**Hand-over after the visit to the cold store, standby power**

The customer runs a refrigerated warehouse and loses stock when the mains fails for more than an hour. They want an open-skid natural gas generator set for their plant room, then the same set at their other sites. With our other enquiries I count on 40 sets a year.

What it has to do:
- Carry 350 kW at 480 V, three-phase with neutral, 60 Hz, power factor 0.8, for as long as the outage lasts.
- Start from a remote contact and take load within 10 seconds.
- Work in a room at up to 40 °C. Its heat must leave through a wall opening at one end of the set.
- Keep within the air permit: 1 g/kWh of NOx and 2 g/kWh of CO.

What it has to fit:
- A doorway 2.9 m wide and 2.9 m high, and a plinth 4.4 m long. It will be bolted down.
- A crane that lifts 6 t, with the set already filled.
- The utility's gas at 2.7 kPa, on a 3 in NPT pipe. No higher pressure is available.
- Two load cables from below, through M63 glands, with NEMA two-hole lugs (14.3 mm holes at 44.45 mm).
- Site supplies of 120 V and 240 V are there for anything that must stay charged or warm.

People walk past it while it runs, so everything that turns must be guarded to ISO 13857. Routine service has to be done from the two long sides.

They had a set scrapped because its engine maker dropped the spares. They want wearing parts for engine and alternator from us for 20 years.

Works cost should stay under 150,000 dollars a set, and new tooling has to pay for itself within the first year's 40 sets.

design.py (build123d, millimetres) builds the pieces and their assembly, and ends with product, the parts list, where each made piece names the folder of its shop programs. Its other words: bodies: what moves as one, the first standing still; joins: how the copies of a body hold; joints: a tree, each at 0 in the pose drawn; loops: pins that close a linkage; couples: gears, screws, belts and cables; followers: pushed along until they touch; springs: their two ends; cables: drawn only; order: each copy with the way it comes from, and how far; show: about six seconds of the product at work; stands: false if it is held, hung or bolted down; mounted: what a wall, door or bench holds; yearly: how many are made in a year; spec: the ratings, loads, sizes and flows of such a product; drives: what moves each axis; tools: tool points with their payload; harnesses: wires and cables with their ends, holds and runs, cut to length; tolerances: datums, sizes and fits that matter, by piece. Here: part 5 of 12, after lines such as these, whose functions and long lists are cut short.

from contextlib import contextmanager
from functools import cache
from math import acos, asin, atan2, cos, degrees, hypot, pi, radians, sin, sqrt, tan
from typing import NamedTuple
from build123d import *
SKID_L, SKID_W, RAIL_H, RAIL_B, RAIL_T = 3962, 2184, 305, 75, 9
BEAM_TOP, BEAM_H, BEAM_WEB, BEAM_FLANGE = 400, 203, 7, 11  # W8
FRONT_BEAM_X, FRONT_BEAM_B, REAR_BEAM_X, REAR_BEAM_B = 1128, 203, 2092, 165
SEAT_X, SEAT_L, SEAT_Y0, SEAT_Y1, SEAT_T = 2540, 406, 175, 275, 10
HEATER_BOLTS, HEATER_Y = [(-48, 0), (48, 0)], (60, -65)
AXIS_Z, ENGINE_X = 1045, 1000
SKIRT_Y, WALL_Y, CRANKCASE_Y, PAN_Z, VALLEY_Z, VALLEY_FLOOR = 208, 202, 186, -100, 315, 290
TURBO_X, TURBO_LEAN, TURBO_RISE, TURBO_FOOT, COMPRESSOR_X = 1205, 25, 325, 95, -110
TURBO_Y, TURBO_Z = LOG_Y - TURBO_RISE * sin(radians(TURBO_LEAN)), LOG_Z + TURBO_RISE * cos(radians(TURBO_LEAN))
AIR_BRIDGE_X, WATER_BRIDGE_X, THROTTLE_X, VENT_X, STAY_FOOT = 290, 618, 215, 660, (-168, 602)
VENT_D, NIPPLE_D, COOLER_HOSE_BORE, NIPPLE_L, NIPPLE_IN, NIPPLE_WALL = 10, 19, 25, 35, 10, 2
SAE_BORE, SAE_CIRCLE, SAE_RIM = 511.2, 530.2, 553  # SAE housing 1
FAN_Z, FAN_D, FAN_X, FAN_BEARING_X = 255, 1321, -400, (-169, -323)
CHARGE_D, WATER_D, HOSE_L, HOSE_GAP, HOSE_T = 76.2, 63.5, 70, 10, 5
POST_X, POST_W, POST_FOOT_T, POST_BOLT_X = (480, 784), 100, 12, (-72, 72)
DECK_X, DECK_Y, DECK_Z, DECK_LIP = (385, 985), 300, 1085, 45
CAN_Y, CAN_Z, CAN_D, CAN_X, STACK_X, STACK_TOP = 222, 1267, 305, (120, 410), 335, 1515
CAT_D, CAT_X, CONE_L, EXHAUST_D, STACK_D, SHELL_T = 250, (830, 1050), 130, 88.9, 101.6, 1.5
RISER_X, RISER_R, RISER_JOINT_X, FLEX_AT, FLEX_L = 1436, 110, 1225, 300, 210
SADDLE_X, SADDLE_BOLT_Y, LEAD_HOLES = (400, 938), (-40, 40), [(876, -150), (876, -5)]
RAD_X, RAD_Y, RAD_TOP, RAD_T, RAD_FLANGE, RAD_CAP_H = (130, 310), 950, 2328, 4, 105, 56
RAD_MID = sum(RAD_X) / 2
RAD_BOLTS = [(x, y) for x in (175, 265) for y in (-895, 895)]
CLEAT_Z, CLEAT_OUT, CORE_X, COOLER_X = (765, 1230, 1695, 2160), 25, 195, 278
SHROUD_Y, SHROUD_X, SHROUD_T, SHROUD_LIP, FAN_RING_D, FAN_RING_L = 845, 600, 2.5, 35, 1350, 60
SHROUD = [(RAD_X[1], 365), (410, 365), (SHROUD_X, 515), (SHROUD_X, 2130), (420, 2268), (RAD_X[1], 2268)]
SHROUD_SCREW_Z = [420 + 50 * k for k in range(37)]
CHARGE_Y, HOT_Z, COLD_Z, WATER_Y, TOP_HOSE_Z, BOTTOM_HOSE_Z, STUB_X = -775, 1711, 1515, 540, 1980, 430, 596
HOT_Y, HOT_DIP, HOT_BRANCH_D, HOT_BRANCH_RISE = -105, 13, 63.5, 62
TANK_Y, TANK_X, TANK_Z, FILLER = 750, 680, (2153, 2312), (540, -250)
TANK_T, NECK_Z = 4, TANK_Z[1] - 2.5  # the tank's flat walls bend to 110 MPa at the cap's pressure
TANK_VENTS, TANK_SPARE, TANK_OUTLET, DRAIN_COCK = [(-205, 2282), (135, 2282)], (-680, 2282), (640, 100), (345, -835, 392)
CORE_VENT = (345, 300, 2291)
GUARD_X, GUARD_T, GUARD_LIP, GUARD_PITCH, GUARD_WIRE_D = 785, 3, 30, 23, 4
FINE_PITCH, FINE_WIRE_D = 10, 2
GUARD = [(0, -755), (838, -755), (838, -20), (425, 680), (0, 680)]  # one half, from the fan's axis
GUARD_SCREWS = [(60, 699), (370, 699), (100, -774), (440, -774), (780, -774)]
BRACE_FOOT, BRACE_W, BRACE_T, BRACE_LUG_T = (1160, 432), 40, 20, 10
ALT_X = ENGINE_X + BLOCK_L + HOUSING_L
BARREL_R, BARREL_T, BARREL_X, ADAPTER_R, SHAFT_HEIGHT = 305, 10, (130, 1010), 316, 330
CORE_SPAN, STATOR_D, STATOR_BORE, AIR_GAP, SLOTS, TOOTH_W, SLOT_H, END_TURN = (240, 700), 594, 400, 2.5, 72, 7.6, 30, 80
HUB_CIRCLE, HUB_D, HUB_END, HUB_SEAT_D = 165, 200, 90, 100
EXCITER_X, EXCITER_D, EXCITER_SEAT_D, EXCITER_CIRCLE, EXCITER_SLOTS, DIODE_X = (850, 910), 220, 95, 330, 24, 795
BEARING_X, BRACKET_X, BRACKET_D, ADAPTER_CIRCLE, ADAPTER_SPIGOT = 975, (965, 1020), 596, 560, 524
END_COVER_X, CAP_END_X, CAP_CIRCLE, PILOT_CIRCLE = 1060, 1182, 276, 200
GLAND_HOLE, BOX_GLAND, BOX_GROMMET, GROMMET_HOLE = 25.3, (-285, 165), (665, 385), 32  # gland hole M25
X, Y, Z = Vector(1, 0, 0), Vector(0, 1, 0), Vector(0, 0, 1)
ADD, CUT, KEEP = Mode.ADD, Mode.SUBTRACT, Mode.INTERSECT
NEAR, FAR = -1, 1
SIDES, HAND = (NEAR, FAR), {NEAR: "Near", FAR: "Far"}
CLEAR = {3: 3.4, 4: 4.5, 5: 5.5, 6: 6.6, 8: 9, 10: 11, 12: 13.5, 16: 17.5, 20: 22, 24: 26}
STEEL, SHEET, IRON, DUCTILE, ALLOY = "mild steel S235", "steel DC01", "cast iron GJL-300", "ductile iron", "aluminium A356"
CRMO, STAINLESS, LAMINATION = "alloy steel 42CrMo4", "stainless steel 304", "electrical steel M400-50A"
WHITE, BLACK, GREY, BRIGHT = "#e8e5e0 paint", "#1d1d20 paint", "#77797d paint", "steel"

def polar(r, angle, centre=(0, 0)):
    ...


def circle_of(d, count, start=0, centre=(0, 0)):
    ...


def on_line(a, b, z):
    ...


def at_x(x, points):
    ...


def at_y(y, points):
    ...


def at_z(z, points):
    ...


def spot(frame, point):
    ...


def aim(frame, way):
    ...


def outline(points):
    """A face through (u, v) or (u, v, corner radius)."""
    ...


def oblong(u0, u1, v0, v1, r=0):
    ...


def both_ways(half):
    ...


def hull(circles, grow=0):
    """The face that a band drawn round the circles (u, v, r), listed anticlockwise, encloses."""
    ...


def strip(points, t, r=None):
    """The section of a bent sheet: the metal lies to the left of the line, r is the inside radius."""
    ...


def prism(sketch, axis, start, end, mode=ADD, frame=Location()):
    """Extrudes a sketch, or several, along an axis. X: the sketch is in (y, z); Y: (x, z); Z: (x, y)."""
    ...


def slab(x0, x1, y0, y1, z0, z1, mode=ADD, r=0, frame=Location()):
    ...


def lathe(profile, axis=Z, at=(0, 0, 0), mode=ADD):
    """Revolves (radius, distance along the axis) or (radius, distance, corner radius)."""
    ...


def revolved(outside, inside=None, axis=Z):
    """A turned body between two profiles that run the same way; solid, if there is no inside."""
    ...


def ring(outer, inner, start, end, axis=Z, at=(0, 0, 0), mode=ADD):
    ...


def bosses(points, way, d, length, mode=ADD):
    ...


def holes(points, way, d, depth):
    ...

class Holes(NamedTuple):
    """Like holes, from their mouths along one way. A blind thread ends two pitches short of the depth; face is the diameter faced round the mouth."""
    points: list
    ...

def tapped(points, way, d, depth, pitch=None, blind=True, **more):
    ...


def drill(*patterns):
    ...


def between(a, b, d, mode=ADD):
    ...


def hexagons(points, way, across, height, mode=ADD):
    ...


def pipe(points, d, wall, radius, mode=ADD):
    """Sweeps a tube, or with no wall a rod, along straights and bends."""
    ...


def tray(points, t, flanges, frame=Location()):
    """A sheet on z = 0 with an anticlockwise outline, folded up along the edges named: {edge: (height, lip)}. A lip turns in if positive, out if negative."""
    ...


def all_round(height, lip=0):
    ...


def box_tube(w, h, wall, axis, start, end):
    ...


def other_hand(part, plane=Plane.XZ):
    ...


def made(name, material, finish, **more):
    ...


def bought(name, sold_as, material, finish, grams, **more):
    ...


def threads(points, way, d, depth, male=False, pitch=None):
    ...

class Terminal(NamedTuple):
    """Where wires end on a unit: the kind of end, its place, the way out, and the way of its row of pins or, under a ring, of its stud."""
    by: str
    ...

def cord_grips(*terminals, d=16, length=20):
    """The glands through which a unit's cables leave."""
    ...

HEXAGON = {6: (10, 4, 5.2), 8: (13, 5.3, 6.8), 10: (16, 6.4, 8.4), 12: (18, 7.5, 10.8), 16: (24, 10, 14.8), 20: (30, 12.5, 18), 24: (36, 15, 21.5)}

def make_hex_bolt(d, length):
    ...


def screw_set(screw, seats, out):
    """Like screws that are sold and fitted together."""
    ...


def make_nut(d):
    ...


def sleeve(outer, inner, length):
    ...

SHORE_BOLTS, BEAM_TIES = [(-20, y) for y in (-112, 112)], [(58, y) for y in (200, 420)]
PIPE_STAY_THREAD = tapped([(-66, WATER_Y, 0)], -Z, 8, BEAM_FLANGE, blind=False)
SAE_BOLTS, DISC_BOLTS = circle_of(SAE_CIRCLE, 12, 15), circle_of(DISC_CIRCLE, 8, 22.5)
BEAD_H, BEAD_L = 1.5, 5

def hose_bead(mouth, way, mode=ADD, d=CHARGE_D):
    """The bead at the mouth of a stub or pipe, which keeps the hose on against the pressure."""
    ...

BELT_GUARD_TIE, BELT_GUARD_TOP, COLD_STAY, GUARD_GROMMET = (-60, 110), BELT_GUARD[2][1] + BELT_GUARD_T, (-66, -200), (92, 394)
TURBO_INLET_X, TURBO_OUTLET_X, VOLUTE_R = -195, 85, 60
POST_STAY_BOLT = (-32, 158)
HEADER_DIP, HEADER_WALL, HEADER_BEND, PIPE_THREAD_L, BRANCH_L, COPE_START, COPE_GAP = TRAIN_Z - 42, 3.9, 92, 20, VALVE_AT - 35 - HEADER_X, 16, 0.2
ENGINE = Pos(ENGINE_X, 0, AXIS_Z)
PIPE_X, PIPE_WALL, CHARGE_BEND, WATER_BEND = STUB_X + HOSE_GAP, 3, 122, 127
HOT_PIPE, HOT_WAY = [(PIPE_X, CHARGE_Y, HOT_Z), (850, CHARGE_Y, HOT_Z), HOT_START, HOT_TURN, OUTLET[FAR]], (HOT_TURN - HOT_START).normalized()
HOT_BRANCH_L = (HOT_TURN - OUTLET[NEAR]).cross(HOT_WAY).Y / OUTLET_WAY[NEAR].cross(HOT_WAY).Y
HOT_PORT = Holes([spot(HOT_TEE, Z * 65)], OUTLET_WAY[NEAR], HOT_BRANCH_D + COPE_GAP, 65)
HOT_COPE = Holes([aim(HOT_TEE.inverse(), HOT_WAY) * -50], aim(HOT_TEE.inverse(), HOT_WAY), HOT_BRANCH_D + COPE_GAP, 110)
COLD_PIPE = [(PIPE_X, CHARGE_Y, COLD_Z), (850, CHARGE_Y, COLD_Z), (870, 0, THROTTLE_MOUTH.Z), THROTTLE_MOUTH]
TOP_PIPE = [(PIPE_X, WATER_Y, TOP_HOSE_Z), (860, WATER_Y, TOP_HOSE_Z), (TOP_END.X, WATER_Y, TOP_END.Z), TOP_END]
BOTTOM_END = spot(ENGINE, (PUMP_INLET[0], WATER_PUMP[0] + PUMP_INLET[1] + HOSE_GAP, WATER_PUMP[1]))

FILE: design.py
BOTTOM_PIPE = [(PIPE_X, WATER_Y, BOTTOM_HOSE_Z), (BOTTOM_END.X, WATER_Y, BOTTOM_HOSE_Z), (BOTTOM_END.X, WATER_Y + 30, BOTTOM_END.Z), BOTTOM_END]
FILL_PORT = Vector(BOTTOM_END.X, *on_line(BOTTOM_PIPE[1][1:], BOTTOM_PIPE[2][1:], 1000)) + Y * (WATER_D / 2 + 0.5)
COOLER_RETURN = Vector(BOTTOM_END.X + WATER_D / 2 + 0.5, *on_line(BOTTOM_PIPE[1][1:], BOTTOM_PIPE[2][1:], 1090))
BOTTOM_PIPE_HOLES = [Holes([FILL_PORT], -Y, NIPPLE_D, 8), Holes([COOLER_RETURN], -X, COOLER_HOSE_BORE, 9)]


def rolled_bead(mouth, way, d):
    hose_bead(mouth, way, d=d)
    holes([mouth], -way, d - 2 * PIPE_WALL + 2 * BEAD_H, BEAD_L - BEAD_H)


def beaded_pipe(points, d, radius):
    pipe(points, d, PIPE_WALL, radius)
    for end, before in ((points[0], points[1]), (points[-1], points[-2])):
        rolled_bead(end, (Vector(end) - Vector(before)).normalized(), d)


@made("Hot charge pipe", STEEL, WHITE)
def make_hot_charge_pipe():
    with BuildPart() as p:
        beaded_pipe(HOT_PIPE, CHARGE_D, CHARGE_BEND)
        drill(HOT_PORT)
    return p.part


@made("Charge branch", STEEL, WHITE)
def make_charge_branch():
    """It rises from the near compressor, and is set through the hot pipe's wall."""
    with BuildPart() as p:
        ring(HOT_BRANCH_D, HOT_BRANCH_D - 2 * PIPE_WALL, COPE_START, HOT_BRANCH_L)
        rolled_bead(Z * HOT_BRANCH_L, Z, HOT_BRANCH_D)
        drill(HOT_COPE)
    return p.part


STAY_T, COLD_RUN = 5, Vector(COLD_PIPE[2]) - Vector(COLD_PIPE[1])
COLD_STAY_FOOT = ENGINE * Plane((*COLD_STAY, BELT_GUARD_TOP), (COLD_RUN.X, COLD_RUN.Y, 0), Z).location
BOTTOM_STAY_FOOT = Pos(FRONT_BEAM_X, 0, BEAM_TOP) * Plane(PIPE_STAY_THREAD.points[0], Y, Z).location


def pipe_stay(back, height):
    """An angle on one bolt. Its upright, so far back, is welded to the pipe."""
    with BuildPart() as p:
        prism(strip([(-16, 0), (back, 0), (back, height)], STAY_T), X, -20, 20)
        holes([(0, 0, 0)], Z, CLEAR[8], STAY_T)
    return p.part


@made("Charge pipe stay", STEEL, WHITE)
def make_charge_pipe_stay():
    return pipe_stay(HOT_Y - CHARGE_D / 2 - STAY_FOOT[0], HOT_Z - AXIS_Z - STAY_FOOT[1] + 32)


@made("Cold pipe stay", STEEL, WHITE)
def make_cold_pipe_stay():
    _, back, height = spot(COLD_STAY_FOOT.inverse(), COLD_PIPE[2])
    return pipe_stay(back - CHARGE_D / 2, height + 12)


@made("Bottom pipe stay", STEEL, WHITE)
def make_bottom_pipe_stay():
    return pipe_stay(BOTTOM_STAY_FOOT.position.X - BOTTOM_END.X - WATER_D / 2, 210)


@bought("Weld nut", "hexagon weld nut DIN 929 M8", "mild steel S235", WHITE, 5, threads=threads([(0, 0, 0)], Z, 8, HEXAGON[8][2]))
def make_weld_nut():
    return make_nut(8)


@made("Cold charge pipe", STEEL, WHITE)
def make_cold_charge_pipe():
    with BuildPart() as p:
        beaded_pipe(COLD_PIPE, CHARGE_D, CHARGE_BEND)
    return p.part


@made("Top coolant pipe", STEEL, WHITE)
def make_top_coolant_pipe():
    with BuildPart() as p:
        beaded_pipe(TOP_PIPE, WATER_D, WATER_BEND)
    return p.part


@made("Bottom coolant pipe", STEEL, WHITE)
def make_bottom_coolant_pipe():
    with BuildPart() as p:
        beaded_pipe(BOTTOM_PIPE, WATER_D, WATER_BEND)
        drill(*BOTTOM_PIPE_HOLES)
    return p.part


def beaded_hose(d):
    with BuildPart() as p:
        ring(d + 2 * HOSE_T, d - 0.2, 0, HOSE_L)
        for s in SIDES:
            hose_bead((0, 0, (HOSE_L + s * HOSE_GAP) / 2), -s * Z, CUT, d)
    return p.part


@bought("Charge hose", "silicone charge-air hose 76 bore x 70", "silicone", "#b9b5b0 rubber", 110)
def make_charge_hose():
    return beaded_hose(CHARGE_D)


@bought("Branch hose", "silicone charge-air hose 63 bore x 70", "silicone", "#b9b5b0 rubber", 95)
def make_branch_hose():
    return beaded_hose(HOT_BRANCH_D)


@bought("Coolant hose", "coolant hose 63 bore x 70", "rubber EPDM", "black rubber", 95)
def make_coolant_hose():
    return beaded_hose(WATER_D)


def band_clamp(d, width=12, t=0.7):
    with BuildPart() as p:
        ring(d + 2 * t, d, -width / 2, width / 2)
        for z in (0,) if width < 30 else (-width / 4, width / 4):
            prism(oblong(d / 2 + 0.2, d / 2 + 10, z - 5.5, z + 5.5, 2), Y, -9, 9)  # the screw's housing
            prism(oblong(d / 2 + 0.2 + t, d / 2 + 10 - t, z - 5.5 + t, z + 5.5 - t, 2 - t), Y, -9, 8, CUT)
            hexagons([(d / 2 + 5, 9, z)], Y, 7, 4)
    return p.part


@bought("Charge hose clamp", "worm-drive hose clip 80-100, band 12", "stainless steel", "blackened steel", 30, flexible=True)
def make_charge_hose_clamp():
    return band_clamp(CHARGE_D + 2 * HOSE_T)


@bought("Branch hose clamp", "worm-drive hose clip 60-80, band 12", "stainless steel", BRIGHT, 27, flexible=True)
def make_branch_hose_clamp():
    return band_clamp(HOT_BRANCH_D + 2 * HOSE_T)


@bought("Coolant hose clamp", "shielded coupling clip 60-80, band 60, with two worm drives", "stainless steel", BRIGHT, 105, flexible=True)
def make_coolant_hose_clamp():
    return band_clamp(WATER_D + 2 * HOSE_T, 60)


@bought("Duct clamp", "worm-drive hose clip 90-110, band 12", "stainless steel", BRIGHT, 32, flexible=True)
def make_duct_clamp():
    return band_clamp(96)


@bought("Filter clamp", "worm-drive hose clip 100-120, band 12", "stainless steel", "blackened steel", 35, flexible=True)
def make_filter_clamp():
    return band_clamp(107)


@bought("Gas hose clamp", "worm-drive hose clip 32-50, band 12", "stainless steel", "blackened steel", 19, flexible=True)
def make_gas_hose_clamp():
    return band_clamp(44)


@bought("Exhaust clamp", "wrap-round exhaust band clamp 3.5 in", "stainless steel", BLACK, 130, flexible=True)
def make_exhaust_clamp():
    return band_clamp(EXHAUST_D, 56, 0.8)


# ---------------------------------------------------------------- exhaust
DECK_T, POST_WALL, SADDLE_T, BAFFLE_T, WELD_GAP = 5, 8, 4, 2, 0.3
ARM_W, ARM_H, ARM_T, ARM_Y, POST_STAY_T = 140, 50, 4, 275, 12
POST_H = DECK_Z - DECK_T - VALLEY_Z - POST_FOOT_T
POST_TIES = [((POST_W / 2, 20, 385), X, Z), ((0, POST_W / 2, 45), Y, X)]
POST_HOLES = [tapped([point], -way, 8, POST_WALL, blind=False) for point, way, _ in POST_TIES]


@made("Post foot", STEEL, BLACK)
def make_post_foot():
    with BuildPart() as p:
        slab(-92, 92, -58, 58, 0, POST_FOOT_T, r=10)
        holes([(x, 0, 0) for x in (*POST_BOLT_X, 0)], Z, CLEAR[16], POST_FOOT_T)
    return p.part


@made("Exhaust post", STEEL, BLACK)
def make_exhaust_post():
    with BuildPart() as p:
        box_tube(POST_W, POST_W, POST_WALL, Z, 0, POST_H)
        drill(*POST_HOLES)
    return p.part


@made("Deck arm", STEEL, BLACK)
def make_deck_arm():  # the post passes through it, and with the deck it makes a box beam under both cans
    with BuildPart() as p:
        prism(strip(both_ways([(-ARM_W / 2, 0), (-ARM_W / 2, -ARM_H)]), ARM_T), Y, -ARM_Y, ARM_Y)
        half = (POST_W + WELD_GAP) / 2
        slab(-half, half, -half, half, -ARM_H, 0, CUT, 2 * POST_WALL)
    return p.part


@made("Post stay", STEEL, BLACK)
def make_post_stay():  # braces the post sideways on the intake manifold
    with BuildPart() as p:
        (x, y), flat = POST_STAY_BOLT, POST_W / 2 - 2 * POST_WALL
        prism([(-flat, POST_W / 2), (flat, POST_W / 2), (x + 20, y + 20, 16), (x - 20, y + 20, 16)], Z, 0, POST_STAY_T)
        holes([(x, y, 0)], Z, CLEAR[12], POST_STAY_T)
    return p.part


SADDLE_BOLTS = [(x + 24, s * CAN_Y + y) for x in SADDLE_X for s in SIDES for y in SADDLE_BOLT_Y]
DECK_THREADS = tapped(at_z(0, SADDLE_BOLTS), -Z, 10, DECK_T, blind=False)


@made("Exhaust deck", STEEL, BLACK)
def make_exhaust_deck():
    with BuildPart() as p:
        tray(oblong(*DECK_X, -DECK_Y, DECK_Y), DECK_T, all_round(DECK_LIP), Rot(180, 0, 0))
        drill(DECK_THREADS)
        holes(at_z(0, LEAD_HOLES), -Z, GROMMET_HOLE, DECK_T)
    return p.part


@bought("Grommet", "push-in silicone grommet for a 32 mm hole, 32 x 25, panel 3 to 5 mm", "silicone", "black rubber", 8)
def make_grommet():
    with BuildPart() as p:
        r = GROMMET_HOLE / 2
        lathe([(12.5, -3, 1), (r - 0.5, -3), (r + 0.8, 0), (r, 0), (r, DECK_T), (r + 3, DECK_T), (r + 3, DECK_T + 3, 1.5), (12.5, DECK_T + 3, 1)])
    return p.part


def saddle(d, slide=0):
    with BuildPart() as p:
        prism(strip([(0, CAN_Z - DECK_Z), (0, 0), (42 + slide, 0)], SADDLE_T), Y, -75, 75)
        holes([(-1, 0, CAN_Z - DECK_Z)], X, d, 50)
        holes([(24, y, 0) for y in SADDLE_BOLT_Y], Z, CLEAR[10], SADDLE_T)
        if slide:
            prism([hull([(x, y, CLEAR[12] / 2) for x in (24, 24 + slide)]) for y in SADDLE_BOLT_Y], Z, 0, SADDLE_T, CUT)
    return p.part


@made("Silencer saddle", STAINLESS, BLACK)
def make_silencer_saddle():  # it slides under shoulder screws as the hot unit grows 6 mm
    return saddle(CAN_D, 8)


@bought("Shoulder screw", "hexagon flange shoulder screw M10 x 10, shoulder 13 x 4.3, A2", "stainless steel", BRIGHT, 28, threads=threads([(0, 0, 0)], -Z, 10, 10, True))
def make_shoulder_screw():
    with BuildPart() as p:
        under = SADDLE_T + 0.3
        revolved([(5, -10), (5, 0), (6.5, 0), (6.5, under), (12, under), (12, under + 2)])
        hexagons([(0, 0, under + 2)], Z, *HEXAGON[10][:2])
    return p.part


@made("Catalyst saddle", STAINLESS, BLACK)
def make_catalyst_saddle():
    return saddle(CAT_D)


@made("Silencer shell", STAINLESS, BLACK)
def make_silencer_shell():
    with BuildPart() as p:
        ring(CAN_D, CAN_D - 2 * SHELL_T, *CAN_X, X)
        holes([(STACK_X, 0, 0)], Z, STACK_D + WELD_GAP, CAN_D)
    return p.part


@made("Silencer end", STAINLESS, BLACK)
def make_silencer_end():
    return sleeve(CAN_D - 2 * SHELL_T, 0, BAFFLE_T)


@made("Silencer inlet end", STAINLESS, BLACK)
def make_silencer_inlet_end():
    return sleeve(CAN_D - 2 * SHELL_T, STACK_D, BAFFLE_T)


@made("Silencer baffle", STAINLESS, BRIGHT)
def make_silencer_baffle():
    with BuildPart() as p:
        ring(CAN_D - 2 * SHELL_T, STACK_D + 1, 0, BAFFLE_T)
        holes(at_z(0, circle_of(210, 8)), Z, 45, BAFFLE_T)
    return p.part


STACK_FOOT = 110
STACK_L = STACK_TOP - CAN_Z - STACK_FOOT


@made("Exhaust stack", STAINLESS, BLACK)
def make_exhaust_stack():
    return sleeve(STACK_D, STACK_D - 2 * SHELL_T, STACK_L)


SENSOR_X, SENSOR_WAY, SENSOR_BOSS_D, SENSOR_BOSS_L, LINK_X = 685, Vector(0, *polar(1, 60)), 25, 16, (CAN_X[0] + 70, CAT_X[0] - CONE_L + 5)
SENSOR_PORT = Holes([X * SENSOR_X + SENSOR_WAY * (STACK_D / 2)], -SENSOR_WAY, SENSOR_BOSS_D, 6)
SENSOR_THREAD = tapped([(0, 0, SENSOR_BOSS_L)], -Z, 18, SENSOR_BOSS_L, 1.5, False)


@made("Link pipe", STAINLESS, BLACK)
def make_link_pipe():
    with BuildPart() as p:
        ring(STACK_D, STACK_D - 2 * SHELL_T, *LINK_X, X)
        drill(SENSOR_PORT)
    return p.part


@made("Sensor boss", STAINLESS, BLACK)
def make_sensor_boss():
    return sleeve(SENSOR_BOSS_D, SENSOR_THREAD.d, SENSOR_BOSS_L)


@bought("Oxygen sensor", "heated exhaust oxygen sensor M18 x 1.5", "stainless steel", BRIGHT, 110, threads=threads([(0, 0, 0)], -Z, 18, 12, True, 1.5))
def make_oxygen_sensor():
    with BuildPart() as p:
        lathe([(0, -32), (6, -32), (6, -12), (9, -12), (9, 0), (8, 10), (8, 38), (4, 44), (0, 44)])
        hexagons([(0, 0, 0)], Z, 22, 10)
    return p.part


@made("Catalyst shell", STAINLESS, BLACK)
def make_catalyst_shell():
    return sleeve(CAT_D, CAT_D - 2 * SHELL_T, CAT_X[1] - CAT_X[0])


CONE_BEND = 12
INLET_CONE, OUTLET_CONE = ([(CAT_D / 2, 0), (CAT_D / 2, 14), (neck / 2, CONE_L - 14), (neck / 2, length)] for neck, length in ((EXHAUST_D, RISER_JOINT_X - CAT_X[1]), (STACK_D, CAT_X[0] - LINK_X[1])))


def cone(line):
    with BuildPart() as p:
        lathe(strip(line, SHELL_T, CONE_BEND))
    return p.part


@made("Inlet cone", STAINLESS, BLACK)
def make_inlet_cone():
    return cone(INLET_CONE)


@made("Outlet cone", STAINLESS, BLACK)
def make_outlet_cone():
    return cone(OUTLET_CONE)


@bought("Catalyst brick", "three-way catalyst honeycomb 235 x 180 in its support mat", "cordierite", "#b8a98a plastic", 5200)
def make_catalyst_brick():
    with BuildPart() as p:
        ring(CAT_D - 2 * SHELL_T + 0.04, 0, 0, 180)
        prism([oblong(x - 12, x + 12, y - 12, y + 12) for x in range(-84, 85, 28) for y in range(-84, 85, 28) if hypot(x, y) < 102], Z, 0, 180, CUT)
    return p.part


RISER_TOP, RISER_FOOT = Vector(RISER_X, CAN_Y, CAN_Z), Vector(RISER_X, TURBO_Y, TURBO_Z)
RISER_L, RISER_WALL = (RISER_TOP - RISER_FOOT).length, 5.5  # 3 in schedule 40
UPPER_RISER = [(RISER_JOINT_X - RISER_X, 0, 0), (0, 0, 0), (0, 0, -FLEX_AT - 20)]
LOWER_RISER = [(TURBO_X + TURBO_OUTLET_X - RISER_X, 0, 0), (0, 0, 0), (0, 0, RISER_L - FLEX_AT - FLEX_L + 20)]
RISER_SENSOR_WAY = Vector(polar(1, 150))  # the sensor that trims the mixture, ahead of the catalyst; the one behind it watches the catalyst
RISER_PORT = Holes([Z * 190 + RISER_SENSOR_WAY * (EXHAUST_D / 2)], -RISER_SENSOR_WAY, SENSOR_BOSS_D, 10)


@made("Upper riser", STAINLESS, BLACK)
def make_upper_riser():
    with BuildPart() as p:
        pipe(UPPER_RISER, EXHAUST_D, RISER_WALL, RISER_R)
    return p.part


@made("Lower riser", STAINLESS, BLACK)
def make_lower_riser():
    with BuildPart() as p:
        pipe(LOWER_RISER, EXHAUST_D, RISER_WALL, RISER_R)
        drill(RISER_PORT)
    return p.part


@bought("Exhaust flex", "braided exhaust bellows 3.5 in x 210, weld ends", "stainless steel 304", BLACK, 1100)
def make_exhaust_flex():
    with BuildPart() as p:
        r = EXHAUST_D / 2
        lathe([(r, 0), (r + 3, 0), (r + 9, 8), (r + 9, 28), (r + 7, 30), (r + 7, FLEX_L - 30), (r + 9, FLEX_L - 28), (r + 9, FLEX_L - 8), (r + 3, FLEX_L), (r, FLEX_L)])
    return p.part


# ---------------------------------------------------------------- radiator
CORE_BOLT_HOLE = 12  # ISO 273 coarse, as the bolts stand up to 1.4 m apart
CORE_BOLTS = [(CORE_X, z) for z in CLEAT_Z] + [(COOLER_X, z) for z in CLEAT_Z[1:3]]
CAP_SCREWS = [(x, RAD_TOP - 32) for x in (165, 275)]
SHROUD_SCREW_Y = SHROUD_Y + 20


def side_threads(side):
    """For the head and the shroud."""
    return [tapped(points, way, 6, RAD_T, blind=False) for points, way in ((at_y(0, CAP_SCREWS), -side * Y), ([(RAD_X[1], side * (SHROUD_SCREW_Y - RAD_Y), z) for z in SHROUD_SCREW_Z], -X))]


@made("Near radiator side", STEEL, WHITE)
def make_near_radiator_side():
    with BuildPart() as p:
        prism(strip([(RAD_X[0], RAD_FLANGE), (RAD_X[0], 0), (RAD_X[1], 0), (RAD_X[1], RAD_FLANGE)], RAD_T), Z, RAIL_H + 2 * RAD_T, RAD_TOP - 2 * RAD_T)
        holes(at_y(0, CORE_BOLTS), Y, CORE_BOLT_HOLE, RAD_T)
        drill(*side_threads(NEAR))
    return p.part


@made("Far radiator side", STEEL, WHITE)
def make_far_radiator_side():
    return other_hand(make_near_radiator_side())


def radiator_pan():
    tray(oblong(RAD_X[0] - RAD_T, RAD_X[1] + RAD_T, -RAD_Y - RAD_T, RAD_Y + RAD_T), RAD_T, all_round(RAD_CAP_H))


@made("Radiator foot", STEEL, WHITE)
def make_radiator_foot():
    with BuildPart() as p:
        radiator_pan()
        holes(at_z(0, RAD_BOLTS), Z, CLEAR[16], RAD_T)
    return p.part


FOOT_PAD_T = 15
FOOT_PAD_THREADS = tapped([(x, 0, 0) for x, y in RAD_BOLTS if y > 0], Z, 16, FOOT_PAD_T, blind=False)


@made("Radiator foot pad", STEEL, WHITE)
def make_radiator_foot_pad():
    with BuildPart() as p:
        slab(RAD_MID - 70, RAD_MID + 70, -25, 25, 0, FOOT_PAD_T, r=6)
        drill(FOOT_PAD_THREADS)
    return p.part


@made("Radiator head", STEEL, WHITE)
def make_radiator_head():
    with BuildPart() as p:
        radiator_pan()
        for s in SIDES:
            holes([(x, s * RAD_Y, RAD_TOP - z) for x, z in CAP_SCREWS], s * Y, CLEAR[6], RAD_T)
        prism(hull([(-CORE_VENT[1], z, 12) for z in (RAD_TOP - CORE_VENT[2], RAD_CAP_H)]), X, RAD_X[1], RAD_X[1] + RAD_T, CUT)  # passes the core's vent
    return p.part


CLEAT_H, CLEAT_X = 60, (RAD_X[0] - 15, RAD_X[1])
CLEAT_HOLES = Holes([(x, -CLEAT_OUT / 2, 0) for x in (CORE_X, COOLER_X)], Y, CORE_BOLT_HOLE, CLEAT_OUT)


@made("Radiator cleat", STEEL, WHITE)
def make_radiator_cleat():
    with BuildPart() as p:
        slab(*CLEAT_X, -CLEAT_OUT / 2, CLEAT_OUT / 2, -CLEAT_H / 2, CLEAT_H / 2)
        drill(CLEAT_HOLES)
    return p.part


CORE_Y = RAD_Y - RAD_T


def core_ears(x, heights):
    return [t for s in SIDES for t in threads([(x, s * CORE_Y, z) for z in heights], -s * Y, 10, 25)]


def core(x0, x1, y0, y1, z0, z1, ear_x, heights):
    prism([oblong(y, y + 16, z0, z1) for y in range(y0, y1, 28)], X, x0, x1, CUT)
    for s in SIDES:
        holes([(ear_x, s * CORE_Y, z) for z in heights], -s * Y, 10, 25)


@bought("Radiator core", "copper tube-and-fin radiator core 1690 x 1640 x 100 with tanks, 420 kW", "copper and brass", "#3a3a3c paint", 215000, threads=core_ears(CORE_X, CLEAT_Z) + threads([DRAIN_COCK], Y, 16, 18, pitch=1.5))
def make_radiator_core():
    with BuildPart() as p:
        prism(oblong(CORE_X - 52, CORE_X + 48, 368, 2266, 10), Y, -SHROUD_Y - 10, SHROUD_Y + 10)
        for z in CLEAT_Z:
            prism(oblong(CORE_X - 25, CORE_X + 25, z - 25, z + 25), Y, -CORE_Y, CORE_Y)
        core(CORE_X - 52, CORE_X + 48, -820, 821, 490, 2130, CORE_X, CLEAT_Z)
        top = [(CORE_X, WATER_Y, 2185), (330, WATER_Y, 2185), (400, WATER_Y, TOP_HOSE_Z), (STUB_X, WATER_Y, TOP_HOSE_Z)]
        for way in (top, [(CORE_X, WATER_Y, BOTTOM_HOSE_Z), (STUB_X, WATER_Y, BOTTOM_HOSE_Z)]):
            pipe(way, WATER_D, 0, 60)
            hose_bead(way[-1], X, d=WATER_D)
            pipe(way, WATER_D - 5, 0, 60, CUT)
        for d, mode in ((VENT_D, ADD), (VENT_D - 2 * NIPPLE_WALL, CUT)):  # lets the air out of its upper tank
            pipe([(CORE_X, CORE_VENT[1], 2250), (CORE_X, *CORE_VENT[1:]), CORE_VENT], d, 0, 18, mode)
        prism(oblong(CORE_X - 48, CORE_X + 44, 2140, 2262, 6), Y, -SHROUD_Y, SHROUD_Y, CUT)
        x, y, z = DRAIN_COCK
        for d, mode in ((24, ADD), (16, CUT)):
            pipe([(CORE_X, y + 55, z), (x, y + 55, z), DRAIN_COCK], d, 0, 30, mode)
    return p.part


@bought("Charge cooler", "aluminium bar-and-plate charge cooler 1300 x 1100 x 52, 45 kW", "aluminium", "aluminium", 52000, threads=core_ears(COOLER_X, CLEAT_Z[1:3]))
def make_charge_cooler():
    with BuildPart() as p:
        prism(oblong(-830, 470, 950, 2050, 15), X, COOLER_X - 28, COOLER_X + 24)
        for z in CLEAT_Z[1:3]:
            prism(oblong(COOLER_X - 18, COOLER_X + 18, z - 20, z + 20), Y, -CORE_Y, CORE_Y)
        core(COOLER_X - 28, COOLER_X + 24, -708, 380, 980, 2020, COOLER_X, CLEAT_Z[1:3])
        stubs = [(COOLER_X - 10, CHARGE_Y, z) for z in (HOT_Z, COLD_Z)]
        bosses(stubs, X, CHARGE_D, STUB_X - COOLER_X + 10)
        holes(stubs, X, CHARGE_D - 6, STUB_X)
        for _, y, z in stubs:
            hose_bead((STUB_X, y, z), X)
    return p.part


FAN_AXIS_Z = AXIS_Z + FAN_Z
GUARD_PLACES = [(s * y, FAN_AXIS_Z + z) for s in SIDES for y, z in GUARD_SCREWS]


SHROUD_UNDER, CLIP_STEM, SMALL_HOSE_D, CLIP_RISE = Vector(SHROUD[2][1] - SHROUD[1][1], 0, SHROUD[1][0] - SHROUD[2][0]).normalized(), 6.5, 15, 12
CLIP_X, CLIP_Z = on_line(*SHROUD[1:3], 505)
OVERFLOW_CLIPS = [Plane((SHROUD_X, y, z), (0, *polar(1, 240)), X).location for y, z in ((-465, 1967), (-700, 1562))]
DRAIN_CLIPS = [Plane((CLIP_X, y, CLIP_Z), Y, SHROUD_UNDER).location for y in (-500, 500)]


@bought("Hose clip", "push-in clip for a 15 mm hose, fir-tree stem for a 6.5 mm hole", "PA6", "black plastic", 3)
def make_hose_clip():
    with BuildPart() as p:
        ring(SMALL_HOSE_D + 4, SMALL_HOSE_D, -5, 5, X, (0, 0, CLIP_RISE))
        lathe([(0, -9), (2, -9), (CLIP_STEM / 2 + 0.03, -6), (CLIP_STEM / 2 + 0.03, 0), (7, 0), (4, 4), (0, 4)])
        slab(-5, 5, -5, 5, CLIP_RISE, 2 * CLIP_RISE, CUT)
    return p.part

@made("Fan shroud", SHEET, WHITE)
def make_fan_shroud():
    with BuildPart() as p:
        prism(strip(SHROUD, SHROUD_T), Y, SHROUD_T - SHROUD_Y, SHROUD_Y - SHROUD_T)
        slab(0, RAD_X[1] + 2 * SHROUD_T, -RAD_Y, RAD_Y, 0, RAD_TOP, CUT)
        holes([(SHROUD_X, 0, FAN_AXIS_Z)], -X, FAN_RING_D + 2 * SHROUD_T, SHROUD_T)
        holes(at_x(SHROUD_X, [(CHARGE_Y, HOT_Z), (CHARGE_Y, COLD_Z), (WATER_Y, TOP_HOSE_Z)]), -X, 112, SHROUD_T)
        holes(at_x(SHROUD_X, GUARD_PLACES), -X, CLEAR[6], SHROUD_T)
        drill(*(Holes([clip.position], aim(clip, -Z), CLIP_STEM, 2 * SHROUD_T) for clip in OVERFLOW_CLIPS + DRAIN_CLIPS))
        (x0, z0), (x1, z1) = SHROUD[1:3]
        slope = Pos(on_line(*SHROUD[1:3], BOTTOM_HOSE_Z)[0], WATER_Y, BOTTOM_HOSE_Z) * Rot(0, -degrees(atan2(z1 - z0, x1 - x0)), 0)
        slab(-64, 64, -40, 40, -10, 10, CUT, 38, slope)
    return p.part


@made("Near shroud cheek", SHEET, WHITE)
def make_near_shroud_cheek():
    with BuildPart() as p:
        tray(SHROUD, SHROUD_T, {len(SHROUD) - 1: (SHROUD_LIP + SHROUD_T, 0)}, Pos(0, SHROUD_T, 0) * Plane.XZ.location)
        holes([(RAD_X[1], SHROUD_Y - SHROUD_SCREW_Y, z) for z in SHROUD_SCREW_Z], X, CLEAR[6], SHROUD_T)
        holes([(DRAIN_COCK[0], 0, DRAIN_COCK[2])], Y, 28, SHROUD_T)
    return p.part


@made("Far shroud cheek", SHEET, WHITE)
def make_far_shroud_cheek():
    return other_hand(make_near_shroud_cheek())


@bought("Guard nut set", "set of ten hexagon weld nuts DIN 929 M6", "mild steel S235", WHITE, 25, threads=threads(at_x(SHROUD_X - SHROUD_T, GUARD_PLACES), -X, 6, HEXAGON[6][2]))
def make_guard_nut_set():  # behind the shroud, for the fan guard's screws
    return screw_set(make_nut(6), at_x(SHROUD_X - SHROUD_T, GUARD_PLACES), -X)


@bought("Shroud screw set", "set of 37 hexagon screws ISO 4017 M6 x 12", "steel", "zinc steel", 185, threads=threads([(0, 0, z) for z in SHROUD_SCREW_Z], -X, 6, 12, True))
def make_shroud_screw_set():  # the close row down each edge of the shroud
    return screw_set(make_hex_bolt(6, 12), [(0, 0, z) for z in SHROUD_SCREW_Z], X)


@made("Fan ring", SHEET, WHITE)
def make_fan_ring():
    return sleeve(FAN_RING_D + 2 * SHROUD_T, FAN_RING_D, FAN_RING_L)


TANK = [SHROUD[4], on_line(*SHROUD[3:5], TANK_Z[0]), (TANK_X, TANK_Z[0]), (TANK_X, TANK_Z[1]), (SHROUD[4][0], TANK_Z[1])]
LEVEL_SWITCH, NECK_D, NECK_BORE, NECK_L, NECK_THREAD = (540, 0), 56, 40, 44, (2, 18)
NECK_THROAT, NECK_SEAT = 25, 6  # the cap's valve seats below the overflow
NECK_INSIDE = [(NECK_THROAT / 2, 0), (NECK_THROAT / 2, NECK_SEAT), (NECK_BORE / 2, NECK_SEAT), (NECK_BORE / 2, NECK_L)]
TANK_BAFFLE_X, TANK_BAFFLE_Y, TANK_BAFFLE_H = 578, 720, TANK_Z[1] - TANK_Z[0] - 2 * TANK_T
TANK_TAB_PITCH, TANK_TAB_L, TANK_TAB_GAP = 160, 40, 0.25
TANK_TABS = [(y - TANK_TAB_L / 2, y + TANK_TAB_L / 2) for y in (TANK_TAB_PITCH * (k + 0.5) for k in range(-4, 4))]
LEVEL_PORT = tapped([(*LEVEL_SWITCH, TANK_Z[1])], -Z, 16, TANK_T, 1.5, False)
OVERFLOW = Holes([(NECK_D / 2 - 1.5, 0, 14)], -X, VENT_D, 9, reamed=True, face=20)


@made("Top tank", STEEL, WHITE)
def make_top_tank():
    with BuildPart() as p:
        prism(strip([(TANK_X, TANK_Z[0] + TANK_T), *TANK[3:], (TANK[0][0], TANK[0][1] + 0.8 * TANK_T)], TANK_T), Y, -TANK_Y, TANK_Y)
        holes([(*FILLER, TANK_Z[1])], -Z, NECK_D, TANK_T)
        drill(LEVEL_PORT)
        holes(at_x(TANK_X, [*TANK_VENTS, TANK_SPARE]), -X, VENT_D, TANK_T)
        holes([(TANK[0][0], *CORE_VENT[1:])], X, VENT_D, TANK_T)
        # the baffle's tabs are plug-welded in these slots and dressed flush
        g = TANK_TAB_GAP
        prism([oblong(TANK_BAFFLE_X - g, TANK_BAFFLE_X + TANK_T + g, a - g, b + g) for a, b in TANK_TABS], Z, TANK_Z[1] - TANK_T, TANK_Z[1], CUT)
    return p.part


@made("Tank floor", STEEL, WHITE)
def make_tank_floor():
    with BuildPart() as p:
        prism(strip(TANK[:3], TANK_T), Y, -TANK_Y, TANK_Y)
        holes([(*TANK_OUTLET, TANK_Z[0])], Z, NIPPLE_D, TANK_T)
    return p.part


@made("Tank end", STEEL, WHITE)
def make_tank_end():
    with BuildPart() as p:
        prism([(*q, 2) for q in TANK], Y, -TANK_T / 2, TANK_T / 2)
    return p.part


@made("Tank baffle", STEEL, WHITE)
def make_tank_baffle():  # stills the coolant and stays the tank's roof to its floor against the cap's pressure
    with BuildPart() as p:
        slab(0, TANK_T, -TANK_BAFFLE_Y, TANK_BAFFLE_Y, 0, TANK_BAFFLE_H)
        prism([oblong(0, TANK_T, *tab) for tab in TANK_TABS], Z, TANK_BAFFLE_H, TANK_BAFFLE_H + TANK_T)
        holes([(0, TANK_TAB_PITCH * k, TANK_BAFFLE_H / 2) for k in range(-4, 5)], X, 50, TANK_T)
    return p.part


@made("Filler neck", STEEL, WHITE)
def make_filler_neck():
    with BuildPart() as p:
        revolved([(NECK_D / 2, 0), (NECK_D / 2, NECK_L)], NECK_INSIDE)
        holes(OVERFLOW.points, X, OVERFLOW.face, 3)
        drill(OVERFLOW)
    return p.part


def nipple_profile(d):
    r = d / 2
    return [(r + 0.02, -NIPPLE_IN), (r + 0.02, 0), (r + 4, 0), (r + 4, 4), (r, 4), (r, NIPPLE_L - 7), (r + 0.8, NIPPLE_L - 7), (r + 0.8, NIPPLE_L - 6), (r - 0.5, NIPPLE_L)]


def nipple(d):
    with BuildPart() as p:
        revolved(nipple_profile(d), [(d / 2 - NIPPLE_WALL, z) for z in (-NIPPLE_IN, NIPPLE_L)])
    return p.part


@made("Vent nipple", STEEL, WHITE)
def make_vent_nipple():
    return nipple(VENT_D)


@made("Hose nipple", STEEL, WHITE)
def make_hose_nipple():
    return nipple(NIPPLE_D)


@bought("Tank plug", "weld-in boss with hexagon plug G1/8", "mild steel S235", WHITE, 35)
def make_tank_plug():
    with BuildPart() as p:
        revolved([(VENT_D / 2, -SHROUD_T), (VENT_D / 2, 0), (11, 0), (11, 8, 1)])
        hexagons([(0, 0, 8)], Z, 14, 6)
    return p.part


@made("Cooler nipple", STEEL, WHITE)
def make_cooler_nipple():
    return nipple(COOLER_HOSE_BORE)


@bought("Drain cock", "radiator drain cock M16 x 1.5 with hose tail", "brass", "brass", 210, threads=threads([(0, 0, 0)], -Z, 16, 14, True, 1.5))
def make_drain_cock():
    with BuildPart() as p:
        lathe([(0, -14), (8, -14), (8, 30), (13, 32), (13, 58), (4, 60), (4, 70), (0, 70)])
        hexagons([(0, 0, 20)], Z, 22, 10)
        slab(-3, 3, -20, 20, 66, 76, r=2)
        bosses([(0, 0, 45)], X, 12, 42)
    return p.part


@bought("Pressure cap", "radiator pressure cap M56 x 2, with sprung valve 0.9 bar, vacuum valve and seals", "steel", BLACK, 140, threads=threads([(0, 0, 0)], -Z, 56, 16, pitch=2))
def make_pressure_cap():
    with BuildPart() as p:
        seat = NECK_SEAT - NECK_L
        lathe([(0, seat), (16, seat), (16, seat + 3), (4, seat + 3), (4, 0), (28, 0), (28, -16), (34, -16), (34, 6, 4), (0, 6)])
    return p.part


LEVEL_LEAD = Terminal("lead", (16, 0, 4.5), X)


@bought("Level switch", "low coolant level switch 24 V, M16 x 1.5, with an EPDM seal under its head", "PA6", "black plastic", 40, threads=threads([(0, 0, 0)], -Z, 16, 12, True, 1.5))
def make_level_switch():
    with BuildPart() as p:
        lathe([(0, -90), (5, -90), (5, -12), (8, -12), (8, 0), (16, 0), (16, 3), (0, 3)])
        hexagons([(0, 0, 3)], Z, 27, 6)
    return p.part


GUARD_RIM, GUARD_KNEE_BAR, GUARD_HUB_D, STILE_W, STILE_T = 20, 10, 136, 18, 20
GUARD_DEPTH, GUARD_RIBS, GUARD_ROWS = GUARD_X - SHROUD_X, (290, 560), [GUARD[0][1] + 39 + GUARD_PITCH * k for k in range(60)]
GUARD_SLOPE, GUARD_SLOPE_L = atan2(GUARD[2][0] - GUARD[3][0], GUARD[3][1] - GUARD[2][1]), hypot(GUARD[2][0] - GUARD[3][0], GUARD[3][1] - GUARD[2][1])
STRAP_THREADS = {s: tapped([(-45, s * 38, GUARD[-1][1])], -Z, 6, GUARD_T, blind=False) for s in SIDES}


def guard_wall(side, sloping):
    """A frame on the outside of that side's upright or sloping wall, at the front of its knee: z runs up the wall."""
    return Pos(0, side * GUARD[2][0], GUARD[2][1]) * Rot(side * degrees(GUARD_SLOPE) * sloping, 0, 0)


def guard_edge(z, inset):
    """The y that lies so far inside the guard's outline, at that height."""
    return min(GUARD[1][0] - inset, on_line(*GUARD[2:4], z)[0] - inset / cos(GUARD_SLOPE))


@made("Far fan guard", STEEL, WHITE)
def make_far_fan_guard():  # the folded frame of one half; mesh is welded inside its windows
    with BuildPart() as window:
        low, high = GUARD[0][1] + GUARD_RIM, GUARD[-1][1] - GUARD_RIM
        knee = GUARD[2][1] - GUARD_RIM * tan(GUARD_SLOPE / 2)
        prism([(STILE_W, low, 3), *((guard_edge(z, GUARD_RIM), z, 3) for z in (low, knee, high)), (STILE_W, high, 3)], X, -GUARD_T, 0)
        holes([(0, 0, 0)], -X, GUARD_HUB_D + 2 * GUARD_RIM, GUARD_T)
    with BuildPart() as p:
        frame = Plane(origin=(0, 0, 0), x_dir=Z, z_dir=-X).location
        tray([(z, y) for y, z in reversed(GUARD)], GUARD_T, {0: (GUARD_DEPTH, -GUARD_LIP), 1: (GUARD_DEPTH, 0), 2: (GUARD_DEPTH, 0), 3: (GUARD_DEPTH, -GUARD_LIP)}, frame)
        add(window.part, mode=CUT)
        for sloping, span in enumerate(((low - GUARD[2][1], -GUARD_KNEE_BAR), (GUARD_KNEE_BAR, GUARD_SLOPE_L - GUARD_RIM))):
            prism(oblong(GUARD_RIM - GUARD_DEPTH, -GUARD_RIM, *span, 3), Y, -2 * GUARD_T, GUARD_T, CUT, guard_wall(FAR, sloping))
        holes([(0, 0, 0)], -X, GUARD_HUB_D, GUARD_T)
        drill(STRAP_THREADS[FAR])
        holes(at_x(-GUARD_DEPTH, GUARD_SCREWS), X, CLEAR[6], GUARD_T)
    return p.part


@made("Near fan guard", STEEL, WHITE)
def make_near_fan_guard():
    return other_hand(make_far_fan_guard())


MESH_EDGE, MESH_HALF = 8, GUARD_DEPTH / 2 - 9  # the cut ends of the wires lie behind the frame's bars
FACE_MESH = f"welded wire mesh, wires {GUARD_WIRE_D} at {GUARD_PITCH} x {GUARD_RIBS[1] - GUARD_RIBS[0]}, cut to size"


def crossing(d):
    """How far a cross wire's axis lies from those of the level wires."""
    return (GUARD_WIRE_D + d) / 2 + 0.01


def face_mesh():
    """Level wires across one half, under two cross wires that keep them from being pushed aside."""
    with BuildPart() as p:
        for z in GUARD_ROWS:
            between((0, sqrt(max((GUARD_HUB_D / 2 + 4) ** 2 - z ** 2, 4 ** 2)), z), (0, guard_edge(z, MESH_EDGE), z), GUARD_WIRE_D)
        for y in GUARD_RIBS:
            top = max(z for z in GUARD_ROWS if guard_edge(z + 4, GUARD_RIM) > y + 4)
            between(*at_x(crossing(GUARD_WIRE_D), [(y, GUARD_ROWS[0] - 4), (y, top + 4)]), GUARD_WIRE_D)
    return p.part


def wall_mesh(rows, cross_d, cross_x):
    with BuildPart() as p:
        bosses([(-MESH_HALF, 0, z) for z in rows], X, GUARD_WIRE_D, 2 * MESH_HALF)
        bosses([(x, -crossing(cross_d), rows[0] - 4) for x in cross_x], Z, cross_d, rows[-1] - rows[0] + 8)
    return p.part


@bought("Far face mesh", FACE_MESH, STEEL, WHITE, 4530)
def make_far_face_mesh():
    return face_mesh()


@bought("Near face mesh", FACE_MESH, STEEL, WHITE, 4530)
def make_near_face_mesh():
    return other_hand(face_mesh())


@bought("Side mesh", f"welded wire mesh, wires {GUARD_WIRE_D} at {GUARD_PITCH} x 150, cut to size", STEEL, WHITE, 630)
def make_side_mesh():
    return wall_mesh([z - GUARD[2][1] for z in GUARD_ROWS if z < GUARD[2][1] - 2 * GUARD_KNEE_BAR], GUARD_WIRE_D, (-75, 75))


@bought("Slope mesh", f"welded wire mesh, wires {GUARD_WIRE_D} at 27 and {FINE_WIRE_D} at {FINE_PITCH}, cut to size", STEEL, WHITE, 710)
def make_slope_mesh():  # its fine wires keep fingers out where the blades' tips pass
    rows = [(z - GUARD[2][1]) / cos(GUARD_SLOPE) for z in GUARD_ROWS if z > GUARD[2][1] + 2 * GUARD_KNEE_BAR]
    return wall_mesh(rows, FINE_WIRE_D, [FINE_PITCH * (k - 6.5) for k in range(14)])


@made("Guard stile", STEEL, WHITE)
def make_guard_stile():  # frames a half's centre edge, round the fan's hub: a push of 100 N moves the face 3 at most
    with BuildPart() as p:
        ring(GUARD_HUB_D + 2 * STILE_W, 0, -STILE_T / 2, STILE_T / 2, X)
        slab(-STILE_T, STILE_T, -GUARD_HUB_D, 0, -GUARD_HUB_D, GUARD_HUB_D, CUT)
        slab(-STILE_T / 2, STILE_T / 2, 0, STILE_W, GUARD[0][1] + GUARD_T, GUARD[-1][1] - GUARD_T)
        holes([(-STILE_T, 0, 0)], X, GUARD_HUB_D, 2 * STILE_T)
    return p.part


@made("Guard strap", STEEL, WHITE)
def make_guard_strap():  # joins the halves at the top
    with BuildPart() as p:
        (x, y, z), = STRAP_THREADS[FAR].points
        slab(x - 30, x + 30, -y - 20, y + 20, z, z + GUARD_T, r=5)
        holes([(x, s * y, z) for s in SIDES], Z, CLEAR[6], GUARD_T)
    return p.part


BRACE_TOP = (CORE_X, CLEAT_Z[2])
BRACE_L, BRACE_WALL = hypot(BRACE_FOOT[0] - BRACE_TOP[0], BRACE_FOOT[1] - BRACE_TOP[1]), 2.5
BRACE_X, BRACE_HOLES = (-20, BRACE_L + 20), Holes([(x, -BRACE_T / 2, 0) for x in (0, BRACE_L)], Y, CLEAR[10], BRACE_T)
BRACE_PLUG, BRACE_PLUG_HOLE = (-2 * BRACE_X[0], BRACE_T - 2 * BRACE_WALL, BRACE_W - 4 * BRACE_WALL), BRACE_HOLES._replace(points=BRACE_HOLES.points[:1])


@made("Radiator brace", STEEL, WHITE)
def make_radiator_brace():
    with BuildPart() as p:
        box_tube(BRACE_T, BRACE_W, BRACE_WALL, X, *BRACE_X)
        drill(BRACE_HOLES)
    return p.part


@made("Brace plug", STEEL, WHITE)
def make_brace_plug():  # shuts the tube's end and keeps the bolt from crushing it
    with BuildPart() as p:
        Box(*BRACE_PLUG)
        drill(BRACE_PLUG_HOLE)
    return p.part


@made("Brace lug", STEEL, WHITE)
def make_brace_lug():
    with BuildPart() as p:
        prism(both_ways([(40, BEAM_TOP - BRACE_FOOT[1]), (18, 20, 14)]), Y, -BRACE_LUG_T / 2, BRACE_LUG_T / 2)
        holes([(0, -BRACE_LUG_T / 2, 0)], Y, CLEAR[10], BRACE_LUG_T)
    return p.part


HEATER_CORD = Terminal("lead", (0, 58, 185), Y)


@bought("Jacket heater", "tank-type coolant heater 240 V 2500 W with thermostat and thermal cut-out", "aluminium", BLACK, 2700)
def make_jacket_heater():
    with BuildPart() as p:
        slab(-60, 60, -25, 25, 0, 5, r=8)
        lathe([(0, 5), (34, 5), (34, 165), (40, 165), (40, 205, 5), (0, 205)])
        bosses([(0, 0, 35)], Y, NIPPLE_D, 60)
        bosses([(0, 0, 205)], Z, NIPPLE_D, 25)
        ring(60, 0, 20, 198, mode=CUT)
        holes([(0, 0, 35)], Y, NIPPLE_D - 2 * NIPPLE_WALL, 60)
        holes([(0, 0, 190)], Z, NIPPLE_D - 2 * NIPPLE_WALL, 40)
        holes(at_z(0, HEATER_BOLTS), Z, CLEAR[8], 5)
        cord_grips(HEATER_CORD)
    return p.part


SHORE_CORDS = [Terminal("screw", (s * 50, -118, 30), -Y, X) for s in SIDES]


@bought("Heater supply box", "steel load centre IP55 for the site's 240 V, with two two-pole 13 A breakers, earth bar and cord grips", "steel", GREY, 2600)
def make_heater_supply_box():
    with BuildPart() as p:
        slab(-75, 75, -100, 100, 0, 70, r=6)
        slab(-77, 77, -102, 102, 70, 85, r=8)
        slab(-25, 25, -45, 45, 85, 92, r=4)
        slab(-34, 34, -124, 124, 0, 3, r=6)
        cord_grips(*SHORE_CORDS, Terminal("screw", (50, 118, 30), Y))
        holes(at_z(0, SHORE_BOLTS), Z, CLEAR[8], 3)
    return p.part


# ---------------------------------------------------------------- alternator
BARREL_BORE, STATOR_L, STATOR_X = 2 * (BARREL_R - BARREL_T), CORE_SPAN[1] - CORE_SPAN[0], sum(CORE_SPAN) / 2
ADAPTER_BOLTS, HUB_BOLTS = circle_of(ADAPTER_CIRCLE, 8, 22.5), circle_of(HUB_CIRCLE, 8, 22.5)
EXCITER_BOLTS, PILOT_BOLTS, CAP_BOLTS = circle_of(EXCITER_CIRCLE, 4, 45), circle_of(PILOT_CIRCLE, 3, 90), circle_of(CAP_CIRCLE, 4, 45)
RIM_SCREWS, STATOR_PINS, BARREL_TIE_AT = [(990, a) for a in (0, 180, 240, 300)], [(STATOR_X, a) for a in (255, 285)], [(x, 173) for x in (170, 460)]
FOOT_X, ALT_FOOT_T, ADAPTER_FLANGE, BARREL_RING_T, BARREL_EYE_T = SEAT_X - ALT_X, 10, 16, 20, 20
FOOT_SPAN = (FOOT_X - 195, FOOT_X + 195)
SCREEN_X, SCREEN_T, SCREEN_GAP, SCREEN_SCREWS = (8, 128), 1.5, 2, [(x, a) for x in (14, 121) for a in (82, 98, 262, 278)]
SCREEN_SLOT, SCREEN_SLOT_ANGLES = oblong(25, 109, -4, 4), [12 + 156 * k / 72 for k in range(73)]  # 8 wide, to keep fingers from the fan


def radial(x, angle, r):
    return Vector(x, *polar(r, angle)), Vector(0, *polar(1, angle))


def inward(places, r, pattern, *sizes, **more):
    """A hole toward the axis from each (x, angle) on that radius."""
    return [pattern([point], -way, *sizes, **more) for point, way in (radial(*place, r) for place in places)]


BARREL_TIES = [radial(*place, BARREL_R) for place in BARREL_TIE_AT]
ADAPTER_HOLES = [Holes(at_x(0, SAE_BOLTS), X, CLEAR[10], ADAPTER_FLANGE), Holes(at_x(BARREL_X[0], ADAPTER_BOLTS), -X, CLEAR[12], ADAPTER_FLANGE), *inward(SCREEN_SCREWS, ADAPTER_R, tapped, 5, 12)]


def adapter_profiles(stock=0):
    """SAE adaptor 1 in front, a spigot for the barrel behind."""
    front, rear, sae, spigot, wall = -stock, BARREL_X[0] + stock, SAE_BORE / 2 - 0.05 + stock, ADAPTER_SPIGOT / 2 - 0.05 + stock, ADAPTER_R - 14 - stock
    a, b = ADAPTER_FLANGE + stock, BARREL_X[0] - ADAPTER_FLANGE - stock
    return ([(sae, front - 5), (sae, front), (ADAPTER_R - 6 + stock, front), (ADAPTER_R + stock, front + 6), (ADAPTER_R + stock, rear), (spigot, rear), (spigot, rear + 5)],
            [(249 - stock, front - 5), (249 - stock, a), (wall, a, 5), (wall, b, 5), (254 - stock, b), (254 - stock, rear + 5)])


def adapter_casting(stock=0):
    with BuildPart() as p:
        revolved(*adapter_profiles(stock), X)
        for k in range(6):
            slab(24, BARREL_X[0] - 20, -125, 125, 240, ADAPTER_R + 10, CUT, 12, Rot(60 * k, 0, 0))
    return p.part


@made("Alternator adapter", DUCTILE, WHITE)
def make_alternator_adapter():
    with BuildPart() as p:
        add(adapter_casting())
        drill(*ADAPTER_HOLES)
    return p.part


@made("Outlet screen", SHEET, "#c9cacd paint")
def make_outlet_screen():
    with BuildPart() as p:
        ring(2 * (ADAPTER_R + SCREEN_T), 2 * ADAPTER_R, *SCREEN_X, X)
        with BuildSketch(*[Plane(Rot(a, 0, 0) * Pos(0, 0, ADAPTER_R)) for a in SCREEN_SLOT_ANGLES]):
            add(outline(SCREEN_SLOT))
        extrude(amount=5, both=True, mode=CUT)
        drill(*inward(SCREEN_SCREWS, ADAPTER_R + 3, Holes, CLEAR[5], 5))
        slab(0, BARREL_X[0], -SCREEN_GAP / 2, 2 * ADAPTER_R, -2 * ADAPTER_R, 2 * ADAPTER_R, CUT)
    return p.part


LEAD_WINDOW = oblong(720, 960, -110, 110, 25)
